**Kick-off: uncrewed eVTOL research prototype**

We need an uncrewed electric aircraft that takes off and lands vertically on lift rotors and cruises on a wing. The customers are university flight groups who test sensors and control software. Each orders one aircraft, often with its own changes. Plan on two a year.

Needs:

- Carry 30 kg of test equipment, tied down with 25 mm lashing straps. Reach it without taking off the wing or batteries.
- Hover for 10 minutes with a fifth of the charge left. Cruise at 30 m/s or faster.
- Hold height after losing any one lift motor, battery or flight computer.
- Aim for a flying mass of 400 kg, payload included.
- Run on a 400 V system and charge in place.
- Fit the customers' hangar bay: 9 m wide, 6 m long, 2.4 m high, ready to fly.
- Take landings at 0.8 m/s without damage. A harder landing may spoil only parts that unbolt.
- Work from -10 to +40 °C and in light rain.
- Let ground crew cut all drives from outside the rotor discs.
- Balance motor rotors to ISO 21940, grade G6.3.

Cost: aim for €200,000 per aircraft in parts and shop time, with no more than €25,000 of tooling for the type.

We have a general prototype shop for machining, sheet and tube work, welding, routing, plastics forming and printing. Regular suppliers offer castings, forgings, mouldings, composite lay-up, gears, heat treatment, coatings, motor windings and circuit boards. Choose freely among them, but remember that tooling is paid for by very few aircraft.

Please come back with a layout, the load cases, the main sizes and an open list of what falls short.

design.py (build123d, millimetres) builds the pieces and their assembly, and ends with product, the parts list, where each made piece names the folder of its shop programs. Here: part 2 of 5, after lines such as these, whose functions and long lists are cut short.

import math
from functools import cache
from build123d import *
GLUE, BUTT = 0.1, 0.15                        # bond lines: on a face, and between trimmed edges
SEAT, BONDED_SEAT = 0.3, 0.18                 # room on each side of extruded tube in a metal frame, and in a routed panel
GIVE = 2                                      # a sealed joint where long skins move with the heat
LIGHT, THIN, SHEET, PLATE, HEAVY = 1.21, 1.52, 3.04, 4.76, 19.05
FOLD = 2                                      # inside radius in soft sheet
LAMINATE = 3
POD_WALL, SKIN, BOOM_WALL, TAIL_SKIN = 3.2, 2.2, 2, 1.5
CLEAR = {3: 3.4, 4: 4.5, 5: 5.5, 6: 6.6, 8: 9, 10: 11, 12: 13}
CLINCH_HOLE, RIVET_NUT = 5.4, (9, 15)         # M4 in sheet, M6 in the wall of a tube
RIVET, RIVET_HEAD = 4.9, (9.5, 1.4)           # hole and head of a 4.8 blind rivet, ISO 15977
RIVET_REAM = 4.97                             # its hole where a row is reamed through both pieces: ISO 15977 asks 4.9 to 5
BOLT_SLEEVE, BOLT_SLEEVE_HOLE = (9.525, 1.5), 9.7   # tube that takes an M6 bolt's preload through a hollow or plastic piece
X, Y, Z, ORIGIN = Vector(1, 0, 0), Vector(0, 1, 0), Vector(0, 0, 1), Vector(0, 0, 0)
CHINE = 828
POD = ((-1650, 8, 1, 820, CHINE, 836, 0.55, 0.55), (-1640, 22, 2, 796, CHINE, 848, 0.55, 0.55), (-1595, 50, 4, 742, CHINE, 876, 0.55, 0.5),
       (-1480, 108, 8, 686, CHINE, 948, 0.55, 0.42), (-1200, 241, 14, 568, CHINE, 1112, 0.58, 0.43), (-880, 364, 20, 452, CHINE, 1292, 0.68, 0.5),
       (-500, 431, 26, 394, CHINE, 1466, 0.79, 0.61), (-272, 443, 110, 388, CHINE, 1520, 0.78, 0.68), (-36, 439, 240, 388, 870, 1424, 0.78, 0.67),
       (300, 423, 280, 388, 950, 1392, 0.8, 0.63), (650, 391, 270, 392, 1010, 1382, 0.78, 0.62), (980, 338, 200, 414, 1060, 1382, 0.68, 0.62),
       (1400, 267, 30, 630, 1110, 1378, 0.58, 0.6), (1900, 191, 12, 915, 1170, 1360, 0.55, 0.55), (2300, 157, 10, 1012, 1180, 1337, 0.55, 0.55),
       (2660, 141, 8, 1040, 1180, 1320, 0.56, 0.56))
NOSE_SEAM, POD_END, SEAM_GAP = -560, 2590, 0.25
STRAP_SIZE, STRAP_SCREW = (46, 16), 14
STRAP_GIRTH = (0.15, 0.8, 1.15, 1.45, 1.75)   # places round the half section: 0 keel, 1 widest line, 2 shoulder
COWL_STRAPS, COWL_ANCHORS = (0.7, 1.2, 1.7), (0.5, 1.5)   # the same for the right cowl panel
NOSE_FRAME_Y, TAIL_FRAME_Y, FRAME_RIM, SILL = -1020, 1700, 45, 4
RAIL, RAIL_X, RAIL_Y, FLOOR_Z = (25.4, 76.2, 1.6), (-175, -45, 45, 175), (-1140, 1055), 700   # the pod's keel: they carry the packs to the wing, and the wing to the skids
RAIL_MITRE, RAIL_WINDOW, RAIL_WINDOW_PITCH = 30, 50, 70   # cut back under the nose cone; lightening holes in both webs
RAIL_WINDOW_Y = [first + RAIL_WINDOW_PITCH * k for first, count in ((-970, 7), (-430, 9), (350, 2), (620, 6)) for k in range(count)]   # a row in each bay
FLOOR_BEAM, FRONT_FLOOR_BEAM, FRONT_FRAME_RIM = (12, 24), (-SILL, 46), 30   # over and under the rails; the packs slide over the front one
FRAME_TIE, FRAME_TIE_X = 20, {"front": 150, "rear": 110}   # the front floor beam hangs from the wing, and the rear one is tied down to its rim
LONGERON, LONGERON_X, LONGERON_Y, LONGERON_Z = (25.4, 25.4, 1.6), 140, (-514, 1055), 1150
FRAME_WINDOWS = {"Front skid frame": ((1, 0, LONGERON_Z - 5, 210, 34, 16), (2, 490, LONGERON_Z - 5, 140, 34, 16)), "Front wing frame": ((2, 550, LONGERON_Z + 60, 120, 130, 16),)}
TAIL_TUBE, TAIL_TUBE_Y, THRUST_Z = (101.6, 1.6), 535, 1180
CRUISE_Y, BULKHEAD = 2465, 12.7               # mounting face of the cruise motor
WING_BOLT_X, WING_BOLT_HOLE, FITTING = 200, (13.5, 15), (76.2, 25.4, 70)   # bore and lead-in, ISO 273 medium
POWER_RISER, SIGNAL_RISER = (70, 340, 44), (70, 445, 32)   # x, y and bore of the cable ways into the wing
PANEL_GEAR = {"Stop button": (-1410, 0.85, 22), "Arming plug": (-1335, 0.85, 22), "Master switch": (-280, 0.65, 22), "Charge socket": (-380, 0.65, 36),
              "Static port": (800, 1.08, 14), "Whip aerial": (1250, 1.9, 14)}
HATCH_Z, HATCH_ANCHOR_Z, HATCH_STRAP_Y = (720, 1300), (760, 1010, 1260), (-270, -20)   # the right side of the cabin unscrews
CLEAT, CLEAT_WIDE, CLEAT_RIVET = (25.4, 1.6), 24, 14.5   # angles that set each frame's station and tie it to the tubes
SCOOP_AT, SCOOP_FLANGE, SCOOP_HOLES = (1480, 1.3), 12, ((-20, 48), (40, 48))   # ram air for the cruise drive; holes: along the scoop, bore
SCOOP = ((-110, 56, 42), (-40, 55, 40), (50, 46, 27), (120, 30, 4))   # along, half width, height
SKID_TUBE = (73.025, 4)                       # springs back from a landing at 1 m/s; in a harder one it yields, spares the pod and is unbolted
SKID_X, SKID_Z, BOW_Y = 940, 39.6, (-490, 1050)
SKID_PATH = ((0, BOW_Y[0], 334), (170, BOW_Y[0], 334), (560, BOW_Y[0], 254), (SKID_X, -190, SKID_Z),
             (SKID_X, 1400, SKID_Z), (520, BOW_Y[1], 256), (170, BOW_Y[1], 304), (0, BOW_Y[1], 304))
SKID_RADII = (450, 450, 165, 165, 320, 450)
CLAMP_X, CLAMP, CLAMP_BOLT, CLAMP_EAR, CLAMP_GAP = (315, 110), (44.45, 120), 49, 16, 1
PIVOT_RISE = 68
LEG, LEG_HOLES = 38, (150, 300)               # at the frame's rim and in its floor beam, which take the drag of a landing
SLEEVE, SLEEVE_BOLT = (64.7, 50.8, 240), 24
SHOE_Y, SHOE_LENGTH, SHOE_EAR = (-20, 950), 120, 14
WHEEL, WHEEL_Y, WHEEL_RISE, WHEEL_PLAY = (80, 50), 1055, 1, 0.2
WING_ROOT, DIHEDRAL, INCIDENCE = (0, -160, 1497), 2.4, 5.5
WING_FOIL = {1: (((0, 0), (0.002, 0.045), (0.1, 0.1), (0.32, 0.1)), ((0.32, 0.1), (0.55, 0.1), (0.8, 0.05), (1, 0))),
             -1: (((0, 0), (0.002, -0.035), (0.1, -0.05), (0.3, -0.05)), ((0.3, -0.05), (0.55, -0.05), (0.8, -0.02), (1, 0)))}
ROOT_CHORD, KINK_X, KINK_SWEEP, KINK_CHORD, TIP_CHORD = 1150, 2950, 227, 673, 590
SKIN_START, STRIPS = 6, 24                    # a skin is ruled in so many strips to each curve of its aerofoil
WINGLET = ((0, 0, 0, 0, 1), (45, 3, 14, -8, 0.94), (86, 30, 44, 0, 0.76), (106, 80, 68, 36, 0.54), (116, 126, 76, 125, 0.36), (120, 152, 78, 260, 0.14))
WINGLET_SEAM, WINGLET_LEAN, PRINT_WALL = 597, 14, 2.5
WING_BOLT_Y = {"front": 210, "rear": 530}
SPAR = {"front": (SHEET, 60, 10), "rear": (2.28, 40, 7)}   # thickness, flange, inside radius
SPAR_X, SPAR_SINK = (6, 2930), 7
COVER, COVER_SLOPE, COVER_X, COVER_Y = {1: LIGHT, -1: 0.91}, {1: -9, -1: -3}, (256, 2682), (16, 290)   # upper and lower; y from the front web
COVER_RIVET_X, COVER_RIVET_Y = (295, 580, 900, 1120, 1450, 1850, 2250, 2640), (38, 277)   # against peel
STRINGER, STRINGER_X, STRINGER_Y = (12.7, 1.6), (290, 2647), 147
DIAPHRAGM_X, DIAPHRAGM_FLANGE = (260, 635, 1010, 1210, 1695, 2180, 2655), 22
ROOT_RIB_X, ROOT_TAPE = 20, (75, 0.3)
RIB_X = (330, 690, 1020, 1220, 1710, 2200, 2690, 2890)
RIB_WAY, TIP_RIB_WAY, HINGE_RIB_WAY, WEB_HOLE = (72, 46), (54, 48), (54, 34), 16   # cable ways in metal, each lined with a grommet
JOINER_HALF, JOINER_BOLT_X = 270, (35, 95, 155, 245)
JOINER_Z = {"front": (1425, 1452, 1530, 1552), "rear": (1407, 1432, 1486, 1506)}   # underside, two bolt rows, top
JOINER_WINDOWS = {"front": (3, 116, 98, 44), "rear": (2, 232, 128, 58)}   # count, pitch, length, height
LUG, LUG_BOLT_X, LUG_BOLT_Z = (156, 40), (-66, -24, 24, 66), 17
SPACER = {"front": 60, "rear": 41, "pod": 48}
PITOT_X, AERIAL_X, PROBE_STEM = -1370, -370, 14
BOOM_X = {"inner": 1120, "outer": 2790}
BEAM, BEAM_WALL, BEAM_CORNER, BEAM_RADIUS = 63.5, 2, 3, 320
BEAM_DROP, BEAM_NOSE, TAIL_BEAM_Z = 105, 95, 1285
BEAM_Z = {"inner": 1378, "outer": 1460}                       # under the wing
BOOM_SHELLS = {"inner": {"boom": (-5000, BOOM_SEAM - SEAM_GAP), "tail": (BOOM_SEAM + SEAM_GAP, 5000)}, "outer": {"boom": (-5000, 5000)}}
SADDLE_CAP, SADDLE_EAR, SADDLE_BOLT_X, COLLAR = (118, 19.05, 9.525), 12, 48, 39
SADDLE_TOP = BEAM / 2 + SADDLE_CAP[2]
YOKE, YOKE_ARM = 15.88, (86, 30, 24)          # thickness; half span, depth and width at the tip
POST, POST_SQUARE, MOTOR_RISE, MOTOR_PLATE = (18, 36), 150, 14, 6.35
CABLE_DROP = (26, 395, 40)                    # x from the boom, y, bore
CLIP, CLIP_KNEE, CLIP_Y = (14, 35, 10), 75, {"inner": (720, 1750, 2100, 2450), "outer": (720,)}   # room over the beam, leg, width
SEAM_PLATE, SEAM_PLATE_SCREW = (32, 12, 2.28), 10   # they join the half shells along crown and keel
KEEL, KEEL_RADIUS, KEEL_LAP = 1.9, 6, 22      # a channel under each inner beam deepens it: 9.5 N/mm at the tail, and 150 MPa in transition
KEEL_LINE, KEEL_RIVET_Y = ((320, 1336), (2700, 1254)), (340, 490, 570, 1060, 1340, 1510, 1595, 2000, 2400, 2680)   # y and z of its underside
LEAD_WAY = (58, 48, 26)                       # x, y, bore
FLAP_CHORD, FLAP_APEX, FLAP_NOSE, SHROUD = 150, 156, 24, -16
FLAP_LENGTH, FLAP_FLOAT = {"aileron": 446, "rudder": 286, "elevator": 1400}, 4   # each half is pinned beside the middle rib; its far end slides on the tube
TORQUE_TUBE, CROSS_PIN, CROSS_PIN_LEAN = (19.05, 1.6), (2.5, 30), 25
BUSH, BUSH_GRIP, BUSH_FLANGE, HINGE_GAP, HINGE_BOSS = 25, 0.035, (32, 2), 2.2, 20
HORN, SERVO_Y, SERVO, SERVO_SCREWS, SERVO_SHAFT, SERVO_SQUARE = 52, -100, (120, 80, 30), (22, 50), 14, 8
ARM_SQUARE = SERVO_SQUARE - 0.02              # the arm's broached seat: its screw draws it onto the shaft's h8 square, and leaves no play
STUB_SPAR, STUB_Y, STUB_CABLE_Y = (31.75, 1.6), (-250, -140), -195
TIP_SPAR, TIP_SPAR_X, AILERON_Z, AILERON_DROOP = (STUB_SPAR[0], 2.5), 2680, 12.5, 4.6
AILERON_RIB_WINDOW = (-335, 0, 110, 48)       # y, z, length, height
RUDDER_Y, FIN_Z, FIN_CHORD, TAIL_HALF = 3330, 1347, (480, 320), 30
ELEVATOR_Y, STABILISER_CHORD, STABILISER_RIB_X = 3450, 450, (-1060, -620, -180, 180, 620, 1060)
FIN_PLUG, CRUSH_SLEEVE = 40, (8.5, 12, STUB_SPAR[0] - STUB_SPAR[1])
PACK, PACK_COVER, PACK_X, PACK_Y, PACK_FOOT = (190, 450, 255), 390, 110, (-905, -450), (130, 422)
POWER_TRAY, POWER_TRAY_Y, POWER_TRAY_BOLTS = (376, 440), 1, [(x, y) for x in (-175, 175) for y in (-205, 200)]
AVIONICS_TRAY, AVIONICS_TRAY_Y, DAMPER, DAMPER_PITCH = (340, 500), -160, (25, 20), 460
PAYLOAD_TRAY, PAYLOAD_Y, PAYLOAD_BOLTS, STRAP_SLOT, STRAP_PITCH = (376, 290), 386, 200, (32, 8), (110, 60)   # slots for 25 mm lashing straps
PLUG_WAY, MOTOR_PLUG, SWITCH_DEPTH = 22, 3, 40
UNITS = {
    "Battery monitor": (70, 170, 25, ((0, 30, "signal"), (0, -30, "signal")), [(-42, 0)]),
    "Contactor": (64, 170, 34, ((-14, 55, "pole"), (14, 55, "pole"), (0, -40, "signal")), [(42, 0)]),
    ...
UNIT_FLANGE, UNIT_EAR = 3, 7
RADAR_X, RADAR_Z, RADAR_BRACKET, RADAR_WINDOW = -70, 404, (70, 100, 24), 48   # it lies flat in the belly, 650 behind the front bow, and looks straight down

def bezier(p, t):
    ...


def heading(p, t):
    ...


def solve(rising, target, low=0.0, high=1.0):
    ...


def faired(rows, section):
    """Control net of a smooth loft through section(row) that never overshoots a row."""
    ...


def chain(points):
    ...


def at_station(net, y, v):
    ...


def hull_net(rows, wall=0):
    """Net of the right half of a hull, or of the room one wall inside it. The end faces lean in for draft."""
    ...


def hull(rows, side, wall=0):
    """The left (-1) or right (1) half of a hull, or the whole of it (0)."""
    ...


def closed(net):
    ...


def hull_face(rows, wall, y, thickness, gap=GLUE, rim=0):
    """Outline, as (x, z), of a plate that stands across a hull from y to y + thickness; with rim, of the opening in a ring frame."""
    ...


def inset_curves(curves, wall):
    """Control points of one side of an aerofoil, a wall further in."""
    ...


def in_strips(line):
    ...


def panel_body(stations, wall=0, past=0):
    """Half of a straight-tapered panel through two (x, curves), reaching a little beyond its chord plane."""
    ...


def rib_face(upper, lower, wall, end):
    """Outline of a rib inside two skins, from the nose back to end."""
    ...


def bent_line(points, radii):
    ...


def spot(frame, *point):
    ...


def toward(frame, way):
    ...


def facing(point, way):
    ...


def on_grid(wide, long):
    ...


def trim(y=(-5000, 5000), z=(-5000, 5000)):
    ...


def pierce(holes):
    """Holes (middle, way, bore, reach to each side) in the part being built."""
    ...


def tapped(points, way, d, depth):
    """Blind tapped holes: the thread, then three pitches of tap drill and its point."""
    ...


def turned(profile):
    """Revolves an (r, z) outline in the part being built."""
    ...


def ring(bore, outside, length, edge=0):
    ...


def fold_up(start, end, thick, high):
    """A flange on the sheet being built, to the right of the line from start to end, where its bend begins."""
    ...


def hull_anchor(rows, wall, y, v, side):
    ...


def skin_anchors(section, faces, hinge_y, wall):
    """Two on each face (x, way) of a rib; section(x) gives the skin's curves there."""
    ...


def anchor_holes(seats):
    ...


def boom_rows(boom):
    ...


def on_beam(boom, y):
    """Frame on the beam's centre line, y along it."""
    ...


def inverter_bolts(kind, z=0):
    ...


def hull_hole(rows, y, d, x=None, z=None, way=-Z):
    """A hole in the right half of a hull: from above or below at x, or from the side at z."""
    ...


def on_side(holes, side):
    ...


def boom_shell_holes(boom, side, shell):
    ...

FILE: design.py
def boom_shell(boom, side, shell="boom"):
    with BuildPart() as part:
        add(hull(boom_rows(boom), side))
        add(hull(boom_rows(boom), side, BOOM_WALL), mode=Mode.SUBTRACT)
        trim(y=BOOM_SHELLS[boom][shell])
        pierce(boom_shell_holes(boom, side, shell))
    return part.part


def beam_slot(z=0, gap=SEAT):
    """Cuts the beam's seat, open upward, out of the plate being sketched."""
    with Locations((0, z - BEAM / 2 - GLUE)):
        RectangleRounded(BEAM + 2 * gap, 500, 2.5, align=(Align.CENTER, Align.MIN), mode=Mode.SUBTRACT)


def straddles_keel(boom, y):
    return boom == "inner" and KEEL_LINE[0][0] < y < KEEL_LINE[1][0]


def boom_bulkhead(boom, y):
    centre = on_beam(boom, y)
    with BuildPart() as part:
        with BuildSketch() as plate:
            add(hull_face(boom_rows(boom), BOOM_WALL, y, LAMINATE))
            room = plate.sketch.bounding_box()
            if straddles_keel(boom, y):
                with Locations((0, centre.position.Z + BEAM / 2 + CLIP[0])):   # open downward, with room for the leads
                    RectangleRounded(BEAM + 2 * (KEEL + 2 * GLUE), 500, 5, align=(Align.CENTER, Align.MAX), mode=Mode.SUBTRACT)
            else:
                beam_slot(centre.position.Z - 6 * abs(toward(centre, Y).Z), BONDED_SEAT)
            if room.size.X > 200:   # under a motor: room for its leads and for cooling air
                with Locations((0, room.max.Y)):
                    RectangleRounded(POST_SQUARE + 30, 2 * BEAM_DROP - 30, 30, mode=Mode.SUBTRACT)
        extrude(amount=LAMINATE)
    return part.part


YOKE_HOLES = [(Vector(0, -COLLAR, YOKE / 2), Y, CLEAR[6], 9)]


def motor_yoke(drop):
    """A fork that cradles the beam, whose centre lies drop below the deck; the motor's posts stand on its arms."""
    top, (span, deep, wide) = drop + MOTOR_RISE - MOTOR_PLATE - POST[1], YOKE_ARM
    half = [(COLLAR + 2, -COLLAR - 2), (span, top - deep), (span, top), (span - wide, top), (BEAM / 2 - 1, BEAM / 2)]
    with BuildPart() as part:
        with BuildSketch() as outline:
            Polygon(*half, *((-x, y) for x, y in half[::-1]), align=None)
            fillet(outline.vertices().group_by(Axis.Y)[0], 10)
            beam_slot()
        extrude(amount=YOKE)
        tapped([(x * POST_SQUARE / 2, top, YOKE / 2) for x in (-1, 1)], -Y, 8, 20)
        pierce(YOKE_HOLES)
    return part.part


def make_boom_saddle():
    half = [(COLLAR, -COLLAR), (COLLAR, BEAM / 2 - SADDLE_EAR), (SADDLE_CAP[0] / 2, BEAM / 2 - SADDLE_EAR), (SADDLE_CAP[0] / 2, BEAM / 2)]
    with BuildPart() as part:
        with BuildSketch() as outline:
            Polygon(*half, *((-x, y) for x, y in half[::-1]), align=None)
            fillet(outline.vertices().group_by(Axis.Y)[0], 10)
            beam_slot()
        extrude(amount=HEAVY)
        pierce([(Vector(x, (BEAM - SADDLE_EAR) / 2, HEAVY / 2), Y, 10.5, SADDLE_EAR / 2) for x in (-SADDLE_BOLT_X, SADDLE_BOLT_X)])
    return part.part


def make_saddle_cap():
    with BuildPart() as part:
        Box(*SADDLE_CAP)
        with PolarLocations(SADDLE_BOLT_X, 2):
            Hole(10.5 / 2)
    return part.part


def make_seam_plate():
    with BuildPart() as part:
        with BuildSketch():
            RectangleRounded(*SEAM_PLATE[:2], 3)
            with PolarLocations(SEAM_PLATE_SCREW, 2):
                Circle(4 / 2, mode=Mode.SUBTRACT)
        extrude(amount=SEAM_PLATE[2])
    return part.part


# ================================================================ control surfaces
def hinge_stations(surface):
    """Where the three hinge ribs begin, and where the last one ends."""
    bay = FLAP_LENGTH[surface] + 3 * PLATE + 2 * HINGE_GAP + FLAP_FLOAT
    return 0, bay, 2 * bay, 2 * bay + PLATE


def rib_faces(surface):
    """The face (x, way) of each hinge rib that carries its anchor blocks and the flanges of its bush and grommet."""
    root, middle, tip, _ = hinge_stations(surface)
    return [(root + PLATE, 1), (middle + PLATE, 1), (tip, -1)]


def flap_face(inset=0):
    radius, lean = FLAP_NOSE - inset, FLAP_NOSE / FLAP_APEX
    touch = Vector(radius * lean, radius * math.sqrt(1 - lean ** 2))
    with BuildSketch() as section:
        with BuildLine():
            ThreePointArc(touch, (-radius, 0), (touch.X, -touch.Y))
            Polyline((touch.X, -touch.Y), (radius / lean, 0), touch)
        make_face()
    return section.sketch


def flap_shell(surface):
    with BuildPart() as part:
        with BuildSketch(Plane.YZ):
            add(flap_face())
            add(flap_face(TAIL_SKIN), mode=Mode.SUBTRACT)
        extrude(amount=FLAP_LENGTH[surface] / 2 - GLUE, both=True)
        trim(y=(-FLAP_CHORD, FLAP_CHORD), z=(BUTT / 2, FLAP_CHORD))
    return part.part


CROSS_PIN_WAY = Y.rotate(Axis.Z, -CROSS_PIN_LEAN)
FLAP_PLATE_HOLES = [(Z * PLATE / 2, CROSS_PIN_WAY, CROSS_PIN[0], FLAP_NOSE + 2)]


def flap_plate(horn):
    with BuildPart() as part:
        with BuildSketch():
            add(flap_face())
            Rectangle(2 * FLAP_CHORD, 4 * FLAP_NOSE, mode=Mode.INTERSECT)
            if horn:
                Polygon((0, 0), (0, 18 - HORN), (-7, 3 - HORN), (7.5, -HORN), (34, 0), align=None)
                with Locations((0, -HORN)):
                    Circle(8)
                    Circle(5 / 2, mode=Mode.SUBTRACT)
            Circle(TORQUE_TUBE[0] / 2 + GLUE, mode=Mode.SUBTRACT)
        extrude(amount=PLATE)
        pierce(FLAP_PLATE_HOLES)
    return part.part


def pin_stations(surface):
    """Middles of the two plates that are pinned to the torque tube; each is drilled together with the tube."""
    return [hinge_stations(surface)[1] + PLATE / 2 + way * (PLATE + HINGE_GAP) for way in (-1, 1)]


def torque_tube_holes(surface):
    return [(Z * (x - 1), CROSS_PIN_WAY, CROSS_PIN[0], 10) for x in pin_stations(surface)]


def make_flap_rib():
    with BuildPart() as part:
        with BuildSketch():
            add(flap_face(TAIL_SKIN + GLUE))
            Rectangle(2 * FLAP_CHORD - 50, 4 * FLAP_NOSE, mode=Mode.INTERSECT)
            Circle(TORQUE_TUBE[0] / 2 + GLUE, mode=Mode.SUBTRACT)
        extrude(amount=LAMINATE)
    return part.part


def make_hinge_bush():
    bore, seat, flange = TORQUE_TUBE[0] / 2 + 0.1, BUSH / 2 + BUSH_GRIP, BUSH_FLANGE[0] / 2
    with BuildPart() as part:
        turned([(bore, -PLATE), (seat - 0.5, -PLATE), (seat, 0.5 - PLATE), (seat, 0), (flange, 0), (flange, BUSH_FLANGE[1]), (bore, BUSH_FLANGE[1])])
    return part.part


def make_servo_arm():
    with BuildPart() as part:
        with BuildSketch():
            SlotCenterPoint((0, -HORN / 2), (0, 0), 18)
            Rectangle(ARM_SQUARE, ARM_SQUARE, mode=Mode.SUBTRACT)
            with Locations((0, -HORN)):
                Circle(5 / 2, mode=Mode.SUBTRACT)
        extrude(amount=PLATE)
    return part.part


def tail_curves(chord, side):
    nose = ((-chord, 0), (0.5 - chord, 12), (45 - chord, TAIL_HALF), (150 - chord, TAIL_HALF))
    return [[Vector(y, side * z) for y, z in curve] for curve in (nose, (nose[3], (-120, TAIL_HALF), (-60, TAIL_HALF - 1), (0, FLAP_NOSE)))]


def stabiliser_holes():
    """Cuts the square spars and the cable way out of the rib being sketched."""
    with Locations((RUDDER_Y - ELEVATOR_Y, 0)):
        with Locations(*((y, 0) for y in STUB_Y)):
            RectangleRounded(STUB_SPAR[0] + 2 * GLUE, STUB_SPAR[0] + 2 * GLUE, 2.5, mode=Mode.SUBTRACT)
        with Locations((STUB_CABLE_Y, 0)):
            SlotOverall(54, 32, mode=Mode.SUBTRACT)


def stub_holes(cable_way):
    """Cuts the round spars and the cable way out of the rib being sketched."""
    with Locations(*((y, 0) for y in STUB_Y)):
        Circle(STUB_SPAR[0] / 2 + GLUE, mode=Mode.SUBTRACT)
    with Locations((STUB_CABLE_Y, 0)):
        SlotOverall(*cable_way, mode=Mode.SUBTRACT)


def hinge_rib(surface, number):
    stations = hinge_stations(surface)
    x = stations[number] + PLATE
    if surface == "aileron":
        face = Pos(-AILERON_Y, -AILERON_Z) * rib_face(wing_curves(KINK_X + x, 1), wing_curves(KINK_X + x, -1), SKIN, AILERON_Y + SHROUD)
    else:
        chord = STABILISER_CHORD if surface == "elevator" else FIN_CHORD[0] + (FIN_CHORD[1] - FIN_CHORD[0]) * x / stations[3]
        face = rib_face(tail_curves(chord, 1), tail_curves(chord, -1), TAIL_SKIN, SHROUD)
    with BuildPart() as part:
        with BuildSketch():
            add(face)
            SlotCenterPoint((SHROUD, 0), (0, 0), 2 * HINGE_BOSS)
            Circle(BUSH / 2, mode=Mode.SUBTRACT)
            stabiliser_holes() if surface == "elevator" else stub_holes(HINGE_RIB_WAY)
            if surface == "aileron":
                with Locations(AILERON_RIB_WINDOW[:2]):
                    SlotOverall(*AILERON_RIB_WINDOW[2:], mode=Mode.SUBTRACT)
            with Locations((SERVO_Y, 0)):
                if number == 1:
                    Circle(SERVO_SHAFT / 2 + 1, mode=Mode.SUBTRACT)
                    with Locations(*((y, 0) for y in SERVO_SCREWS)):
                        Circle(CLEAR[4] / 2, mode=Mode.SUBTRACT)
                else:
                    SlotCenterPoint((28, 0), (4, 0), 28, mode=Mode.SUBTRACT)
        extrude(amount=PLATE)
    return part.part


def arm_hole(surface, hand=1, depth=TAIL_HALF):
    return Vector(hand * (hinge_stations(surface)[1] + 1.5 * PLATE + HINGE_GAP), SERVO_Y, -depth), Z, 50, 12


# ================================================================ tail
FIN_HEIGHT, STABILISER_SPAN = hinge_stations("rudder")[3], hinge_stations("elevator")[3]
STABILISER_Z = FIN_Z + FIN_HEIGHT + TAIL_HALF + 1
STABILISER = Pos(-STABILISER_SPAN / 2, ELEVATOR_Y, STABILISER_Z)
FIN_SPAR_Z = (TAIL_BEAM_Z - BEAM / 2 - 5, STABILISER_Z - STUB_SPAR[0] / 2 - 3)
SERVO_BAY = [STABILISER_SPAN / 2 + way * (STABILISER_RIB_X[3] - LAMINATE / 2) for way in (-1, 1)]
STABILISER_PANELS = {"whole": (0, STABILISER_SPAN), "left": (0, SERVO_BAY[0] - SEAM_GAP), "cover": SERVO_BAY, "right": (SERVO_BAY[1] + SEAM_GAP, STABILISER_SPAN)}


def fin_stations(side):
    return [(x, tail_curves(chord, side)) for x, chord in zip((0, FIN_HEIGHT), FIN_CHORD)]


def stabiliser_stations(side, panel):
    return [(x, tail_curves(STABILISER_CHORD, side)) for x in STABILISER_PANELS[panel]]


def fin_anchors():
    seats = skin_anchors(lambda x: tail_curves(FIN_CHORD[0] + (FIN_CHORD[1] - FIN_CHORD[0]) * x / FIN_HEIGHT, 1), rib_faces("rudder"), 0, TAIL_SKIN)
    return [(frame, block, max(head, TAIL_SKIN + 0.26)) for frame, block, head in seats]   # the sheet thins least on the flat of the fin


def stabiliser_anchors():
    faces = [(SERVO_BAY[0], 1), rib_faces("elevator")[1], (SERVO_BAY[1], -1)]
    return skin_anchors(lambda x: tail_curves(STABILISER_CHORD, 1), faces, 0, TAIL_SKIN)


def fin_skin_holes(side):
    return [arm_hole("rudder")] if side < 0 else anchor_holes(fin_anchors())


def stabiliser_skin_holes(side, panel):
    bores = [(y, 18 if side > 0 else 34) for y in STUB_Y] + [(STUB_CABLE_Y, PLUG_WAY)] * (side < 0)
    holes = [(spot(STABILISER.inverse(), x * BOOM_X["inner"], RUDDER_Y + y, STABILISER_Z + side * (TAIL_HALF - 3)), Z * -side, d, 10) for x in (-1, 1) for y, d in bores]
    holes += [arm_hole("elevator")] if side < 0 else anchor_holes(stabiliser_anchors())
    start, end = STABILISER_PANELS[panel]
    return [hole for hole in holes if start < hole[0].X < end]


def panel_skin(stations, wall, side, holes, end=5000):
    with BuildPart() as part:
        add(panel_body(stations))
        trim(y=(-5000, end), z=(side * BUTT / 2, side * 500))
        add(panel_body(stations, wall, past=5), mode=Mode.SUBTRACT)
        if holes:
            pierce(holes)
    return part.part


def stabiliser_skin(side, panel):
    return panel_skin(stabiliser_stations(side, panel), TAIL_SKIN, side, stabiliser_skin_holes(side, panel), SHROUD)


def make_stabiliser_rib():
    with BuildPart() as part:
        with BuildSketch():
            add(rib_face(tail_curves(STABILISER_CHORD, 1), tail_curves(STABILISER_CHORD, -1), TAIL_SKIN, -FLAP_NOSE - 4))
            stabiliser_holes()
            with Locations((-135, 0)):
                SlotOverall(170, 28, mode=Mode.SUBTRACT)
        extrude(amount=LAMINATE)
    return part.part


STABILISER_SPAR_HOLES = [(Vector(0, side * STUB_SPAR[0] / 2, STABILISER_SPAN / 2 + x * BOOM_X["inner"]), Y * -side, d, 4)
                         for x in (-1, 1) for side, d in ((1, CRUSH_SLEEVE[1] + 0.2), (-1, CRUSH_SLEEVE[0]))]
FIN_SPAR_HOLES = [(Z * (TAIL_BEAM_Z - FIN_SPAR_Z[0]), X, BOLT_SLEEVE_HOLE, 18)]


def make_fin_plug():
    body, collar = STUB_SPAR[0] / 2 - STUB_SPAR[1] - 0.1, STUB_SPAR[0] / 2
    with BuildPart() as part:
        turned([(0, -FIN_PLUG), (body - 1, -FIN_PLUG), (body, 1 - FIN_PLUG), (body, 0), (collar, 0), (collar, 3), (0, 3)])
        tapped([(0, 0, 3)], -Z, 8, 22)
    return part.part


# ================================================================ wing
TIP_X = KINK_X + hinge_stations("aileron")[3]
TRAILING_EDGE = KINK_SWEEP + KINK_CHORD
AILERON_Y = TRAILING_EDGE - FLAP_CHORD
SKIN_SEAM = RIB_X[3]   # the skins part here, each on a rib of its own, so that they can grow
WING_PANELS = {"root": (SKIN_START, SKIN_SEAM - GIVE), "middle": (SKIN_SEAM, KINK_X - GIVE), "tip": (KINK_X, TIP_X)}


def spar_frame(hand):
    return Pos(WING_ROOT) * Rot(0, -hand * DIHEDRAL, 0)


def chord_frame(hand):
    return spar_frame(hand) * Rot(-INCIDENCE, 0, 0)


def wing_curves(x, side):
    if x <= KINK_X:
        nose, chord = KINK_SWEEP * x / KINK_X, ROOT_CHORD + (KINK_CHORD - ROOT_CHORD) * x / KINK_X
    else:
        chord = KINK_CHORD + (TIP_CHORD - KINK_CHORD) * (x - KINK_X) / (TIP_X - KINK_X)
        nose = TRAILING_EDGE - chord
    return [[Vector(nose + u * chord, v * chord) for u, v in curve] for curve in WING_FOIL[side]]


def wing_height(x, y, side):
    """Height of the upper or lower surface in the spars' frame."""
    curves = [[p.rotate(Axis.Z, -INCIDENCE) for p in curve] for curve in wing_curves(abs(x), side)]
    curve = curves[y > curves[0][3].X]
    return bezier(curve, solve(lambda t: bezier(curve, t).X, y)).Y


def wing_stations(hand, side, panel):
    return [(hand * x, wing_curves(x, side)) for x in WING_PANELS[panel]]


def probe_seat(x):
    """Frame on the crest of the upper skin, in the chord's frame."""
    curve, beside = (wing_curves(abs(at), 1)[0] for at in (x, x + 1))
    t = solve(lambda t: -heading(curve, t).Y, -math.sin(math.radians(INCIDENCE)))
    crest, further, aft = (Vector(at, p.X, p.Y) for at, p in ((x, bezier(curve, t)), (x + 1, bezier(beside, t)), (0, heading(curve, t))))
    normal = (further - crest).cross(aft)
    return Plane(crest, aft.cross(normal), normal).location


def tip_anchors(hand):
    return skin_anchors(lambda x: wing_curves(abs(x), -1), [(hand * (KINK_X + x), hand * way) for x, way in rib_faces("aileron")], AILERON_Y, SKIN)


def wing_skin_holes(hand, side, panel):
    if panel == "tip":
        at, way, d, reach = arm_hole("aileron", hand, 35)
        return [(at + Vector(hand * KINK_X, AILERON_Y - 3, AILERON_Z), way, d, reach), *anchor_holes(tip_anchors(hand))] * (side < 0)
    start, end = WING_PANELS[panel]
    if side > 0:
        return [(probe_seat(x).position, toward(probe_seat(x), -Z), PROBE_STEM + 0.5, 8) for x in (PITOT_X, AERIAL_X) if start < x * hand < end]
    bores = [POWER_RISER, SIGNAL_RISER, *((WING_BOLT_X, y, 25) for y in WING_BOLT_Y.values())]
    for x in BOOM_X.values():
        bores += [(x + way * SADDLE_BOLT_X, y, 22) for way in (-1, 1) for y in WING_BOLT_Y.values()] + [(x + way * CABLE_DROP[0], *CABLE_DROP[1:]) for way in (-1, 1)]
    back = chord_frame(hand).inverse()
    return [(spot(back, hand * x, y, spot(spar_frame(1), x, 0, wing_height(x, y - WING_ROOT[1], -1)).Z), toward(back, Z), d, 10) for x, y, d in bores if start < x < end]


def wing_skin(hand, side, panel):
    return panel_skin(wing_stations(hand, side, panel), SKIN, side, wing_skin_holes(hand, side, panel), AILERON_Y + SHROUD if panel == "tip" else 5000)


def spar_edges(spar):
    """y of the web's outer face and of the flanges' tips, which point at the other spar."""
    way = 1 if spar == "front" else -1
    web = WING_BOLT_Y[spar] - WING_ROOT[1] + way * HEAVY / 2
    return web, web + way * SPAR[spar][1]


def box_height(x, y, side):
    """Height of the plane in which the upper or lower flanges of both spars lie."""
    webs, slope = [spar_edges(spar)[0] for spar in SPAR], math.tan(math.radians(COVER_SLOPE[side]))
    root, tip = (side * (round(min(side * (wing_height(end, web, side) - slope * (web - webs[0])) for web in webs)) - SKIN - SPAR_SINK) for end in SPAR_X)
    return root + (tip - root) * (x - SPAR_X[0]) / (SPAR_X[1] - SPAR_X[0]) + slope * (y - webs[0])


def spar_height(spar, x, side):
    return box_height(x, spar_edges(spar)[0], side)


def box_frame(hand, side):
    """Frame on that plane: x outboard from the centre line, y aft from the front web; z looks out of the box where hand and side agree."""
    front, rear = (spar_edges(spar)[0] for spar in SPAR)
    root, tip, aft = (Vector(hand * x, y, box_height(x, y, side)) for x, y in ((0, front), (SPAR_X[1], front), (0, rear)))
    return Plane(root, tip - root, (tip - root).cross(aft - root)).location


def cover_rivets(hand, side, rows=COVER_RIVET_Y):
    frame, out = box_frame(hand, side), Z * hand * side
    return [(spot(frame, Vector(x, y) + out * (GLUE + COVER[side])), toward(frame, -out), RIVET_REAM, 6) for x in COVER_RIVET_X for y in rows]


def spar_rivets(spar, hand):
    return [hole for side in COVER for hole in cover_rivets(hand, side, [COVER_RIVET_Y[spar == "rear"]])]


def cover_drops():
    """Where the inner boom's leads leave through the lower cover."""
    back, y = (spar_frame(1) * box_frame(1, -1)).inverse(), CABLE_DROP[1]
    points = [spot(back, x, y, spot(spar_frame(1), x, 0, box_height(x, y - WING_ROOT[1], -1)).Z) for x in (BOOM_X["inner"] + way * CABLE_DROP[0] for way in (-1, 1))]
    return [Vector(round(p.X), round(p.Y)) for p in points]


def box_cover(side):
    with BuildPart() as part:
        with BuildSketch():
            with Locations((COVER_X[0], COVER_Y[0])):
                RectangleRounded(COVER_X[1] - COVER_X[0], COVER_Y[1] - COVER_Y[0], 6, align=Align.MIN)
            with Locations(*((x, y) for x in COVER_RIVET_X for y in COVER_RIVET_Y)):
                Circle(RIVET_REAM / 2, mode=Mode.SUBTRACT)
            if side < 0:
                with Locations(*cover_drops()):
                    Circle(CABLE_DROP[2] / 2, mode=Mode.SUBTRACT)
        extrude(amount=COVER[side])
    return part.part


def cable_way(x):
    """Middle and size of the cable way in a diaphragm; it lies in line with that of the tip ribs."""
    return Vector(AILERON_Y + STUB_CABLE_Y, AILERON_Z).rotate(Axis.Z, -INCIDENCE), RIB_WAY if x < BOOM_X["inner"] else HINGE_RIB_WAY


def box_diaphragm(x):
    """A pan that keeps the box in shape; its flanges are bonded to both webs and both covers."""
    bend, (front, front_tips), (rear, rear_tips) = FOLD + LIGHT, spar_edges("front"), spar_edges("rear")
    notch = [front + STRINGER_Y - STRINGER[0] - 6, front + STRINGER_Y + 3] * (STRINGER_X[0] < x < STRINGER_X[1])

    def inside(y, side, depth):
        return Vector(y, box_height(x + DIAPHRAGM_FLANGE, y, side) - side * depth / math.cos(math.radians(COVER_SLOPE[side])))

    outline, folds = [], []
    for side in (-1, 1):
        ends = [inside(web + way * (thick + GLUE + bend), side, thick + radius + 2) for web, way, (thick, _, radius) in zip((front, rear), (1, -1), SPAR.values())]
        edge = [inside(y, side, bend) for y in (front_tips + 3, *notch, rear_tips - 7)]
        outline.append([ends[0], *edge[:2], *(inside(y, side, STRINGER[0] + 2) for y in notch), *edge[2:], ends[1]][::-side])
        folds += [edge[k:k + 2][::-side] for k in range(0, len(edge), 2)]
    with BuildPart() as part:
        with BuildSketch():
            Polygon(*outline[0], *outline[1], align=None)
            with Locations(cable_way(x)[0]):
                SlotOverall(*cable_way(x)[1], mode=Mode.SUBTRACT)
        extrude(amount=LIGHT)
        for start, end in folds + [(outline[k][-1], outline[1 - k][0]) for k in (0, 1)]:
            fold_up(start, end, LIGHT, DIAPHRAGM_FLANGE)
    return part.part


def lug_seat(boom, spar, hand):
    return Vector(hand * BOOM_X[boom], WING_BOLT_Y[spar], BEAM_Z[boom] + SADDLE_TOP + SPACER[spar])


def lug_bolts(boom, spar, hand):
    return [lug_seat(boom, spar, hand) + Vector(x, 0, LUG_BOLT_Z) for x in LUG_BOLT_X]


def joiner_bolts(spar, hand):
    columns = JOINER_BOLT_X if spar == "front" else JOINER_BOLT_X[::3]
    return [Vector(hand * x, WING_BOLT_Y[spar], z) for x in columns for z in JOINER_Z[spar][1:3]]


def web_hole(x):
    """Where a probe's lead passes the front spar."""
    return Vector(x, WING_BOLT_Y["front"], spot(spar_frame(1), abs(x), 0, sum(spar_height("front", abs(x), side) for side in (-1, 1)) / 2).Z)


def wing_spar(spar, hand):
    (thick, flange, radius), (web, tips) = SPAR[spar], spar_edges(spar)
    way = Y * math.copysign(1, tips - web)

    def tapered_bar(inset):
        with BuildPart() as bar:
            with Locations(Vector(hand * sum(SPAR_X) / 2, web) + way * (flange + inset)):
                Box(SPAR_X[1] - SPAR_X[0] + 2 * inset, 2 * flange, ROOT_CHORD)
            for side in COVER:
                split(bisect_by=Plane(box_frame(hand, side)).offset(-hand * side * inset), keep=Keep.BOTTOM if hand == side else Keep.TOP)
            fillet(bar.edges().group_by(Axis(ORIGIN, way))[0].sort_by(SortBy.LENGTH)[-2:], radius + thick - inset)
        return bar.part

    bolts = [(p, 10.2) for p in joiner_bolts(spar, hand)] + [(p, 8.4) for boom in BOOM_X for p in lug_bolts(boom, spar, hand)]
    bolts += [(web_hole(spot(chord_frame(hand) * probe_seat(x), ORIGIN).X), WEB_HOLE) for x in (PITOT_X, AERIAL_X) if x * hand > 0 and spar == "front"]
    with BuildPart() as part:
        add(tapered_bar(0))
        add(tapered_bar(thick), mode=Mode.SUBTRACT)
        for side in COVER:
            with Locations(box_frame(hand, side) * Pos(Y * (tips - spar_edges("front")[0]) + way * flange)):
                Box(3 * SPAR_X[1], 2 * flange, 4 * thick, mode=Mode.SUBTRACT)
        pierce([(spot(spar_frame(hand).inverse(), p), Y, d, HEAVY) for p, d in bolts] + spar_rivets(spar, hand))
    return part.part


def root_joiner(spar):
    (low, lower_row, upper_row, top), (count, pitch, *window) = JOINER_Z[spar], JOINER_WINDOWS[spar]
    with BuildPart() as part:
        with BuildSketch():
            with Locations((0, (low + top) / 2)):
                RectangleRounded(2 * JOINER_HALF, top - low, 12)
            with Locations((0, (lower_row + upper_row) / 2)), GridLocations(pitch, 0, count, 1):
                RectangleRounded(*window, 20, mode=Mode.SUBTRACT)
            with Locations(*((p.X, p.Z) for hand in (-1, 1) for p in joiner_bolts(spar, hand))):
                Circle(10 / 2, mode=Mode.SUBTRACT)
        extrude(amount=HEAVY)
        tapped([(x, low, HEAVY / 2) for x in (-WING_BOLT_X, WING_BOLT_X)], Y, 12, 26)
    return part.part


def make_boom_lug():
    with BuildPart() as part:
        with BuildSketch():
            RectangleRounded(*LUG, 10, align=(Align.CENTER, Align.MIN))
            with Locations(*((x, LUG_BOLT_Z) for x in LUG_BOLT_X)):
                Circle(8 / 2, mode=Mode.SUBTRACT)
        extrude(amount=HEAVY)
        tapped([(x, 0, HEAVY / 2) for x in (-SADDLE_BOLT_X, SADDLE_BOLT_X)], Y, 10, 24)
    return part.part


def rib_thickness(x):
    return SHEET if x > TIP_SPAR_X else LAMINATE   # the two that carry the tip spars are aluminium


def wing_rib(x):
    """Along the box a rib is a ring round it, which slides on from the tip past the lugs and joiners."""
    thick, closed_box = rib_thickness(x), x < COVER_X[1]
    upper, lower = wing_curves(x + thick, 1), wing_curves(x + thick, -1)
    nose, tail = upper[0][0].X, upper[1][3].X
    (front, front_tips), (rear, rear_tips) = spar_edges("front"), spar_edges("rear")
    post, beyond = 25 + HEAVY * (x < BOOM_X["inner"]), GLUE + HEAVY * (x < JOINER_HALF)
    bays = [(nose + 50, front - post), (rear + post, nose + 0.8 * (tail - nose))]
    with BuildPart() as part:
        with BuildSketch(mode=Mode.PRIVATE) as seats:
            for ends in [(front - beyond, rear + beyond)] if closed_box else [(front - GLUE, front_tips + 4), (rear_tips - 8, rear + GLUE)]:
                Polygon(*((y, box_height(x - thick, y, side) + side * (GLUE + (GLUE + COVER[side]) * closed_box + 0.5 * (x < JOINER_HALF)))
                          for side in (-1, 1) for y in ends[::-side]), align=None)
            fillet(seats.vertices(), 2.5)
            for spar, web in zip(SPAR, (front, rear) if JOINER_HALF < x < BOOM_X["inner"] else ()):
                with Locations((web, spot(spar_frame(1).inverse(), lug_seat("inner", spar, 1)).Z + LUG[1] / 2)):
                    RectangleRounded(2 * HEAVY + 4, LUG[1] + 8, 2.5)
        with BuildSketch(mode=Mode.PRIVATE) as windows:
            for a, b in (bay for bay in bays if bay[1] - bay[0] > 50):
                Polygon(*((y, wing_height(x, y, side) - side * 15) for side in (-1, 1) for y in (a, b)[::-side]), align=None)
            fillet(windows.vertices(), 8)
        with BuildSketch():
            add(rib_face(upper, lower, SKIN, nose + 0.94 * (tail - nose)))
            add([seats.sketch, windows.sketch], rotation=INCIDENCE, mode=Mode.SUBTRACT)
            if x > TIP_SPAR_X:
                with Locations((AILERON_Y, AILERON_Z)):
                    stub_holes(TIP_RIB_WAY)
        extrude(amount=thick)
    return part.part


def root_tape(side):
    """Seals the slot between the left and the right skin."""
    sections = []
    for hand, x in ((-1, ROOT_TAPE[0] / 2), (-1, SKIN_START), (1, SKIN_START), (1, ROOT_TAPE[0] / 2)):
        under, over = (in_strips([spot(chord_frame(hand), hand * x, p.X, p.Y) for p in inset_curves(wing_curves(x, side), -GLUE - t)]) for t in (0, ROOT_TAPE[1]))
        sections.append(Wire([*chain(under), Edge.make_line(under[-1], over[-1]), *chain(over[::-1]), Edge.make_line(over[0], under[0])]))
    with BuildPart() as part:
        add(Solid.make_loft(sections, ruled=True))
    return part.part


def winglet_body(hand, wall=0):
    def section(row):
        out, up, cant, back, share = row
        frame = Rot(0, hand * WINGLET_LEAN, 0) * Pos(hand * out, 0, up) * Rot(0, -hand * cant, 0)
        nose, chord = TRAILING_EDGE - TIP_CHORD + back + 3 * wall, TIP_CHORD - back - wall * (3 + 9 / share)
        upper, lower = ([spot(frame, 0, nose + u * chord, v * (share * TIP_CHORD - wall / abs(fore[3][1]))) for u, v in fore + aft[1:]] for fore, aft in WING_FOIL.values())
        return upper + lower[-2::-1]

    return closed(faired(((wall, *WINGLET[0][1:]), *WINGLET[1:-1]) if wall else WINGLET, section))   # its closed root is bonded to the tip rib

def tip_fairing(hand, half):
    with BuildPart() as part:
        add(winglet_body(hand))
        add(winglet_body(hand, PRINT_WALL), mode=Mode.SUBTRACT)
        trim(y=(0, WINGLET_SEAM) if half == "nose" else (WINGLET_SEAM + GLUE, TRAILING_EDGE - 8))   # in two for the printer's room
    return part.part


# ================================================================ skids
def skid_path(hand):
    return [Vector(hand * x, y, z) for x, y, z in SKID_PATH]


def clamp_seat(bow, hand):
    """Frame on the front (0) or rear (1) bow's centre line, x along it."""
    a, b = (skid_path(1)[k] for k in ((1, 2), (-1, -2))[bow])
    at = a + (b - a) * ((CLAMP_X[bow] - a.X) / (b.X - a.X))
    return Pos(hand * at.X, at.Y, at.Z) * Rot(0, hand * math.degrees(math.atan2(a.Z - b.Z, b.X - a.X)), 0)


def leg_pivot(bow, hand):
    return spot(clamp_seat(bow, hand), 0, 0, PIVOT_RISE)


def skid_holes(hand):
    holes = [(skid_path(1)[end] + X * SLEEVE_BOLT, Y, 8.5, 40) for end in (0, -1)]
    holes += [(Vector(SKID_X, y, SKID_Z), -X, CLEAR[6], 40) for y in SHOE_Y] + [(Vector(SKID_X, WHEEL_Y, SKID_Z + WHEEL_RISE), -X, 12.2, 40)]
    return on_side(holes, hand)


def skid(hand):
    path = skid_path(hand)
    with BuildPart() as part:
        with BuildSketch(Plane(path[0], z_dir=X * hand)):
            Circle(SKID_TUBE[0] / 2)
            Circle(SKID_TUBE[0] / 2 - SKID_TUBE[1], mode=Mode.SUBTRACT)
        sweep(path=bent_line(path, SKID_RADII))
        pierce(skid_holes(hand))
    return part.part


SLEEVE_HOLES = [(Z * (SLEEVE[2] / 2 + x), X, 8.5, 36) for x in (-SLEEVE_BOLT, SLEEVE_BOLT)]


def make_skid_sleeve():
    with BuildPart() as part:
        add(ring(SLEEVE[1], SLEEVE[0], SLEEVE[2], 1))
        pierce(SLEEVE_HOLES)
    return part.part


def skid_clamp(clevis):
    """One half of a split clamp; the gap between the halves lets the bolts squeeze the tube."""
    with BuildPart() as part:
        with BuildSketch() as outline:
            Circle(SKID_TUBE[0] / 2 + 6)
            Rectangle(CLAMP[1], 2 * (CLAMP_GAP + CLAMP_EAR))
            if clevis:
                Rectangle(HEAVY + 21, 2 * (PIVOT_RISE + 17))
            Rectangle(2 * CLAMP[1], 2 * CLAMP_GAP, mode=Mode.SUBTRACT)
            split(bisect_by=Plane.ZX)
            fillet([v for v in outline.vertices() if abs(math.hypot(v.X, v.Y) - SKID_TUBE[0] / 2 - 6) < 0.01], 5)
            Circle(SKID_TUBE[0] / 2, mode=Mode.SUBTRACT)
            if clevis:
                with Locations((0, PIVOT_RISE)):
                    RectangleRounded(HEAVY + 0.3, 48, 5, mode=Mode.SUBTRACT)
        extrude(amount=CLAMP[0])
        pierce([(Vector(x, 0, CLAMP[0] / 2), Y, 8 if clevis else CLEAR[8], 2 * CLAMP_EAR) for x in (-CLAMP_BOLT, CLAMP_BOLT)])
        if clevis:
            pierce([(Vector(0, PIVOT_RISE, CLAMP[0] / 2), X, 12.2, HEAVY + 5)])
    return part.part


def make_skid_leg():
    with BuildPart() as part:
        with BuildSketch():
            SlotCenterPoint((0, LEG_HOLES[1] / 2), (0, 0), LEG)
            Circle(12.2 / 2, mode=Mode.SUBTRACT)
            with Locations(*((0, y) for y in LEG_HOLES)):
                Circle(10 / 2, mode=Mode.SUBTRACT)
        extrude(amount=HEAVY)
    return part.part


def make_skid_shoe():
    with BuildPart() as part:
        with BuildSketch(Plane.XZ):
            for radius, mode in ((SKID_Z, Mode.ADD), (SKID_Z - SHEET, Mode.SUBTRACT)):
                SlotCenterPoint((0, SKID_Z), (0, 0), 2 * radius, mode=mode)
        extrude(amount=SHOE_LENGTH / 2, both=True)
        trim(z=(-100, SHOE_EAR))
        pierce([(ORIGIN, X, CLEAR[6], 45)])
    return part.part


# ================================================================ pod
SKID_FRAME_Y = [y - HEAVY / 2 - PLATE for y in BOW_Y]
WING_FRAME_Y = {spar: y + FITTING[1] / 2 for spar, y in WING_BOLT_Y.items()}
MOTOR_BULKHEAD_Y = CRUISE_Y - MOTOR_PLATE - POST[1] - BULKHEAD
CRUISE_MOTOR = Pos(0, CRUISE_Y, THRUST_Z) * Rot(-90, 0, 0)
FITTING_BOLTS = on_grid(48, 40)
RAIL_BOLT_Y = [y + way * PACK_FOOT[1] / 2 for y in PACK_Y for way in (-1, 1)] + [POWER_TRAY_Y + y for _, y in POWER_TRAY_BOLTS[:2]]
RAIL_BOLT_Y += [PAYLOAD_Y + way * PAYLOAD_BOLTS / 2 for way in (-1, 1)]
RAIL_HOLES = [(Vector(0, -RAIL[1] / 2, y - RAIL_Y[0]), Y, RIVET_NUT[0], 4) for y in RAIL_BOLT_Y]
RAIL_WINDOWS = [(Vector(side * RAIL[0] / 2, 0, y - RAIL_Y[0]), X * -side, RAIL_WINDOW, 4) for side in (-1, 1) for y in RAIL_WINDOW_Y]
LONGERON_HOLES = [(Vector(0, -LONGERON[1] / 2, AVIONICS_TRAY_Y + way * DAMPER_PITCH / 2 - LONGERON_Y[0]), Y, RIVET_NUT[0], 4) for way in (-1, 1)]
# The face (y, way) of each frame that its cleats stand on: under rails and longerons, and round the tail tube.
CLEAT_FACES = {"Rear skid frame": (SKID_FRAME_Y[1], -1), "Rear wing frame": (WING_FRAME_Y["rear"] + SHEET, 1), "Front wing frame": (WING_FRAME_Y["front"] + SHEET, 1),
               "Front skid frame": (SKID_FRAME_Y[0] + PLATE, 1)}
TAIL_CLEAT_FACES = {"Rear wing frame": CLEAT_FACES["Rear wing frame"], "Rear skid frame": (SKID_FRAME_Y[1] + PLATE, 1), "Motor bulkhead": (MOTOR_BULKHEAD_Y, -1)}
CLEAT_HOLES = [(Vector(CLEAT_RIVET, CLEAT[1], CLEAT_WIDE / 2), -Y, RIVET, 5), (Vector(CLEAT[1], CLEAT_RIVET, CLEAT_WIDE / 2), -X, RIVET, 5)]   # into the tube, into the frame
RADAR_SEAT = Pos(RADAR_X, WING_FRAME_Y["front"] - RADAR_BRACKET[1] / 2 - FOLD - THIN, RADAR_Z)
RADAR_RIVETS = [(Vector(x, RADAR_BRACKET[1] / 2 + FOLD, RADAR_BRACKET[2] - 10), Y, RIVET_REAM, 5) for x in (-20, 20)]


def fitting_centre(spar, hand):
    return Vector(hand * WING_BOLT_X, WING_BOLT_Y[spar], JOINER_Z[spar][0] - SPACER["pod"] - FITTING[2] / 2)


def cleat_seat(heel, along, out):
    return Plane(Vector(heel) - along.cross(out) * CLEAT_WIDE / 2, along, along.cross(out)).location


def frame_cleats(frame):
    y, way = CLEAT_FACES[frame]
    heels = [(x, y, FLOOR_Z - RAIL[1]) for x in RAIL_X] + [(x, y, LONGERON_Z - LONGERON[1] / 2) for x in (-LONGERON_X, LONGERON_X)]
    return [cleat_seat(heel, Y * way, -Z) for heel in heels]


def tail_cleats(frame):
    return [cleat_seat(Vector(0, y, THRUST_Z) + out * TAIL_TUBE[0] / 2, Y * way, out) for name, (y, way) in TAIL_CLEAT_FACES.items() if name == frame for out in (X, Z, -X, -Z)]


def cleat_holes(seats):
    """Cuts the holes for the cleats' rivets out of the frame being sketched."""
    with Locations(*((p.X, p.Z) for p in (spot(seat, CLEAT_HOLES[1][0]) for seat in seats))):
        Circle(RIVET / 2, mode=Mode.SUBTRACT)


def tube_rivets(high, start, faces=CLEAT_FACES, sides=(Y,)):
    return [(out * high / 2 + Z * (y + way * CLEAT_RIVET - start), -out, RIVET, 4) for y, way in faces.values() for out in sides]


RAIL_RIVETS, LONGERON_RIVETS = tube_rivets(RAIL[1], RAIL_Y[0]), tube_rivets(LONGERON[1], LONGERON_Y[0])
TAIL_TUBE_RIVETS = tube_rivets(TAIL_TUBE[0], TAIL_TUBE_Y, TAIL_CLEAT_FACES, (X, Y, -X, -Y))


def girth_at(y, z):
    return solve(lambda v: at_station(hull_net(POD), y, v)[0].Z, z, 0, 2)


@cache
def strap_seat(side, y, v, upright=False):
    """A strap across a seam: its frame (x aft or upward, z outward), and the places of its two screws."""
    inside, (along, around) = hull_net(POD, POD_WALL), STRAP_SIZE[::-1] if upright else STRAP_SIZE
    middle, normal = at_station(inside, y, v)
    dy = along / 2 * math.hypot(normal.X, normal.Z)
    dv = 0.01 * around / 2 / (at_station(inside, y, v + 0.01)[0] - middle).length
    a, b, c, d = (at_station(inside, y + i * dy, v + j * dv)[0] for i in (-1, 1) for j in (-1, 1))
    at, normal, way = (a + b + c + d) / 4, (c - b).cross(d - a).normalized(), (b + d - a - c if upright else c + d - a - b).normalized()
    frame = Plane(*(Vector(side * p.X, p.Y, p.Z) for p in (at, way, normal))).location
    return frame, [Vector(x, 0, (middle - at).dot(normal) + POD_WALL + 0.2) for x in (-STRAP_SCREW, STRAP_SCREW)]


def strap_seats(side, seam=NOSE_SEAM, girth=STRAP_GIRTH):
    return [strap_seat(side, seam, v) for v in girth]


def hatch_straps():
    return [strap_seat(1, y, girth_at(y, z), upright=True) for z in HATCH_Z for y in HATCH_STRAP_Y]


def hatch_anchors():
    return [hull_anchor(POD, POD_WALL, y, girth_at(y, z), 1) for y in (SKID_FRAME_Y[0], *WING_FRAME_Y.values()) for z in HATCH_ANCHOR_Z]


def in_hatch(point):
    return point.X > 0 and HATCH_Z[0] < point.Z < HATCH_Z[1]


def cowl_straps():
    return strap_seats(1, POD_SEAMS[2], COWL_STRAPS)


def cowl_anchors():
    return [hull_anchor(POD, POD_WALL, MOTOR_BULKHEAD_Y, v, 1) for v in COWL_ANCHORS]


def strap_holes(seats):
    return [(spot(frame, screw), toward(frame, -Z), CLEAR[4], 8) for frame, screws in seats for screw in screws]


def pod_seat(y, v, side=1):
    """Frame on the pod's skin: x aft, z outward."""
    at, normal = (Vector(side * p.X, p.Y, p.Z) for p in at_station(hull_net(POD), y, v))
    return Plane(at, Y - normal * normal.Y, normal).location


def panel_seat(name, side=1):
    return pod_seat(*PANEL_GEAR[name][:2], side)


def panel_nut_depth(name):
    """How far under the seat a nut's edges meet the hollow face of the skin."""
    (y, v, d), inside, back = PANEL_GEAR[name], hull_net(POD, POD_WALL), panel_seat(name).inverse()
    dv = 0.01 * (d / 2 + 3) / (at_station(inside, y, v + 0.01)[0] - at_station(inside, y, v)[0]).length
    return GLUE / 2 - min(spot(back, at_station(inside, y, v + way * dv)[0]).Z for way in (-1, 1))


def panel_gear_holes(side):
    return [(panel_seat(name, side).position, toward(panel_seat(name, side), -Z), d + (0.5 if d < 25 else 1), 8)
            for name, (_, _, d) in PANEL_GEAR.items() if side > 0 or name == "Static port"]


POD_SEAMS = (NOSE_SEAM + SEAM_GAP, WING_FRAME_Y["rear"] + SHEET / 2, TAIL_FRAME_Y + 32, POD_END)   # three panels a side
POD_PANELS = {"cabin": POD_SEAMS[:2], "aft": (POD_SEAMS[1] + BUTT, POD_SEAMS[2] - BUTT), "cowl": POD_SEAMS[2:]}
POD_BANDS = {"whole": (0, 5000), "sill": (0, HATCH_Z[0] - SEAM_GAP), "hatch": HATCH_Z, "roof": (HATCH_Z[1] + SEAM_GAP, 5000)}


def pod_panel_holes(panel, side, band="whole"):
    holes = [hull_hole(POD, y, d, x) for x, y, d in (POWER_RISER, SIGNAL_RISER, *((WING_BOLT_X, y, 25) for y in WING_BOLT_Y.values()))]
    holes += [hull_hole(POD, BOW_Y[bow], 46, leg_pivot(bow, 1).X, way=Z) for bow in (0, 1)]
    if side < 0:   # the radar's window, and the pod's drain
        holes.append(hull_hole(POD, RADAR_SEAT.position.Y, RADAR_WINDOW, -RADAR_X, way=Z))
    scoop = pod_seat(*SCOOP_AT, side)
    holes = on_side(holes, side) + strap_holes(strap_seats(side)) + panel_gear_holes(side) + [(spot(scoop, x, 0, 0), toward(scoop, -Z), d, 10) for x, d in SCOOP_HOLES]
    if side > 0:
        holes += strap_holes(cowl_straps() + hatch_straps()) + anchor_holes(cowl_anchors() + hatch_anchors())
    (start, end), (low, high) = POD_PANELS[panel], POD_BANDS[band]
    return [hole for hole in holes if start < hole[0].Y < end and low < hole[0].Z < high]


def pod_panel(panel, side, band="whole"):
    with BuildPart() as part:
        add(hull(POD, side))
        add(hull(POD, side, POD_WALL), mode=Mode.SUBTRACT)
        trim(y=POD_PANELS[panel], z=POD_BANDS[band])
        if holes := pod_panel_holes(panel, side, band):
            pierce(holes)
    return part.part


def air_scoop(side):
    """Its mouth takes 0.09 kg of air a second in cruise; with both, the 2.4 kW that motor and inverter shed warm the air by 13 K."""
    seat, sunk = pod_seat(*SCOOP_AT, side), 6

    def hood(wall, stations):
        return Solid.make_loft([seat * Wire.make_ellipse(wide - wall, high + sunk - wall, Plane((x, 0, -sunk), Y, X)) for x, wide, high in stations])

    with BuildPart() as part:
        with BuildSketch(seat), Locations(((SCOOP[0][0] + SCOOP[-1][0] + SCOOP_FLANGE) / 2 + 1, 0)):
            RectangleRounded(SCOOP[-1][0] - SCOOP[0][0] + SCOOP_FLANGE, 2 * (SCOOP[0][1] + SCOOP_FLANGE), 10)
        extrude(amount=30, both=True)
        add(Pos(toward(seat, Z) * PRINT_WALL) * hull(POD, side), mode=Mode.INTERSECT)
        add(hood(0, SCOOP))
        add(hood(PRINT_WALL, [(x - 2 * PRINT_WALL, *size) for x, *size in SCOOP]), mode=Mode.SUBTRACT)
        add(Pos(toward(seat, Z) * 2 * GLUE) * hull(POD, side), mode=Mode.SUBTRACT)
    return part.part


def nose_panel_holes(side):
    return [hole for hole in strap_holes(strap_seats(-1) + strap_seats(1)) + panel_gear_holes(1) if hole[0].Y < NOSE_SEAM and side * (hole[0].Z - CHINE) > 0]


def nose_panel(side):
    """The nose above (1) or below (-1) its chine."""
    with BuildPart() as part:
        add(hull(POD, 0))
        trim(y=(-5000, NOSE_SEAM - SEAM_GAP), z=(CHINE + 1, CHINE + side * 800))
        add(hull(POD, 0, POD_WALL), mode=Mode.SUBTRACT)
        pierce(nose_panel_holes(side))
    return part.part


def make_seam_strap():
    with BuildPart() as part:
        with BuildSketch():
            RectangleRounded(*STRAP_SIZE, 3)
            with PolarLocations(STRAP_SCREW, 2):
                Circle(CLINCH_HOLE / 2, mode=Mode.SUBTRACT)
        extrude(amount=THIN)
    return part.part


def rail_seats(gap=SEAT):
    with Locations(*((x, FLOOR_Z - RAIL[1] / 2) for x in RAIL_X)):
        RectangleRounded(RAIL[0] + 2 * gap, RAIL[1] + 2 * gap, 2.5, mode=Mode.SUBTRACT)


def tail_tube_seat(gap=SEAT):
    with Locations((0, THRUST_Z)):
        Circle(TAIL_TUBE[0] / 2 + gap, mode=Mode.SUBTRACT)


def ring_frame(name, y, thick, webs, holes):
    """A ring with a floor beam and an upper beam; webs are further rectangles (x, z, width, height) left standing."""
    (over, under), rim = (FRONT_FLOOR_BEAM, FRONT_FRAME_RIM) if y < 0 else (FLOOR_BEAM, FRAME_RIM)
    floor = (0, FLOOR_Z + (over - RAIL[1] - under) / 2, 1000, over + RAIL[1] + under)
    with BuildPart() as part:
        with BuildSketch(mode=Mode.PRIVATE) as windows:
            add(hull_face(POD, POD_WALL, y, thick, rim=rim))
            for x, z, wide, high in [floor, (0, LONGERON_Z - 5, 1000, 66), *webs] + [(0, THRUST_Z, 150, 150)] * (y > TAIL_TUBE_Y):
                with Locations((x, z)):
                    Rectangle(wide, high, mode=Mode.SUBTRACT)
        with BuildSketch():
            add(hull_face(POD, POD_WALL, y, thick))
            add([face for face in windows.faces() if face.area > 3000], mode=Mode.SUBTRACT)
            rail_seats()
            with Locations((-LONGERON_X, LONGERON_Z), (LONGERON_X, LONGERON_Z)):
                RectangleRounded(LONGERON[0] + 2 * SEAT, LONGERON[1] + 2 * SEAT, 2.5, mode=Mode.SUBTRACT)
            if y > TAIL_TUBE_Y:
                tail_tube_seat()
            cleat_holes(frame_cleats(name) + tail_cleats(name))
            for count, pitch, z, *window in FRAME_WINDOWS.get(name, ()):
                with Locations((0, z)), GridLocations(pitch, 0, count, 1):
                    RectangleRounded(*window, mode=Mode.SUBTRACT)
            for x, z, d in holes:
                with Locations((x, z)):
                    Circle(d / 2, mode=Mode.SUBTRACT)
        extrude(amount=thick)
    return part.part


def skid_frame(bow):
    pivot = leg_pivot(bow, 1)
    holes = [(hand * pivot.X, pivot.Z + z, 10.5) for hand in (-1, 1) for z in LEG_HOLES]
    webs = [(hand * (pivot.X + 20), FLOOR_Z - 210, 120, 380) for hand in (-1, 1)] + [(0, FLOOR_Z - 210, 70, 380)]
    return ring_frame(("Front skid frame", "Rear skid frame")[bow], SKID_FRAME_Y[bow], PLATE, webs, holes)


def wing_frame(spar):
    holes = [(hand * WING_BOLT_X + p.X, fitting_centre(spar, 1).Z + p.Y, 8.4) for hand in (-1, 1) for p in FITTING_BOLTS]
    holes += [(p.X, p.Z, RIVET_REAM) for p in (spot(RADAR_SEAT, hole[0]) for hole in RADAR_RIVETS) if spar == "front"]
    webs = [(hand * (WING_BOLT_X + 105), LONGERON_Z + 200, 300, 400) for hand in (-1, 1)]
    end = LONGERON_Z if spar == "front" else 0
    webs += [(hand * FRAME_TIE_X[spar], (FLOOR_Z + end) / 2, FRAME_TIE, abs(end - FLOOR_Z)) for hand in (-1, 1)]
    return ring_frame(f"{spar.capitalize()} wing frame", WING_FRAME_Y[spar], SHEET, webs, holes)


def make_nose_frame():
    """Ties the rails together under the front packs; the nose cone slides over it."""
    with BuildPart() as part:
        with BuildSketch():
            add(hull_face(POD, POD_WALL, NOSE_FRAME_Y, LAMINATE, gap=2))
            with Locations((0, FLOOR_Z - SILL)):
                Rectangle(1000, 1000, align=(Align.CENTER, Align.MIN), mode=Mode.SUBTRACT)
            rail_seats(BONDED_SEAT)
        extrude(amount=LAMINATE)
    return part.part


CRUISE_INVERTER = Plane((118, TAIL_FRAME_Y + LAMINATE, THRUST_Z - 50), Z, Y).location
TAIL_FRAME_WAYS = (Vector(70, TAIL_FRAME_Y, THRUST_Z - 245), Vector(-120, TAIL_FRAME_Y, THRUST_Z - 80))


def make_tail_frame():
    with BuildPart() as part:
        with BuildSketch():
            add(hull_face(POD, POD_WALL, TAIL_FRAME_Y, LAMINATE, gap=GLUE / 2))
            tail_tube_seat(BONDED_SEAT)
            with Locations(*((p.X, p.Z) for p in TAIL_FRAME_WAYS)):   # cables and cooling air
                Circle(55, mode=Mode.SUBTRACT)
            with Locations(*((p.X, p.Z) for p in (spot(CRUISE_INVERTER, bolt) for bolt in inverter_bolts("cruise")))):
                Circle(CLEAR[6] / 2, mode=Mode.SUBTRACT)
        extrude(amount=LAMINATE)
    return part.part


def make_motor_bulkhead():
    with BuildPart() as part:
        with BuildSketch():
            add(hull_face(POD, POD_WALL, MOTOR_BULKHEAD_Y, BULKHEAD))
            tail_tube_seat()
            cleat_holes(tail_cleats("Motor bulkhead"))
            with Locations((0, THRUST_Z)):
                with GridLocations(POST_SQUARE, POST_SQUARE, 2, 2):
                    Circle(8 / 2, mode=Mode.SUBTRACT)
                with Locations((LEAD_WAY[0], -LEAD_WAY[1])):
                    Circle(LEAD_WAY[2] / 2, mode=Mode.SUBTRACT)
                with PolarLocations(102, 4):   # cooling air
                    SlotOverall(96, 52, rotation=90, mode=Mode.SUBTRACT)
        extrude(amount=BULKHEAD)
    return part.part


def make_wing_fitting():
    with BuildPart() as part:
        Box(*FITTING)
        with Locations(facing(Z * -FITTING[2] / 2, -Z)):
            CounterSinkHole(WING_BOLT_HOLE[0] / 2, WING_BOLT_HOLE[1] / 2, counter_sink_angle=90)
        with Locations(Plane.XZ), Locations(*FITTING_BOLTS):
            Hole(8 / 2)
    return part.part


# ================================================================ electrics
def unit_ears(name):
    return [Y * way * (UNITS[name][1] / 2 + UNIT_EAR) for way in (-1, 1)]
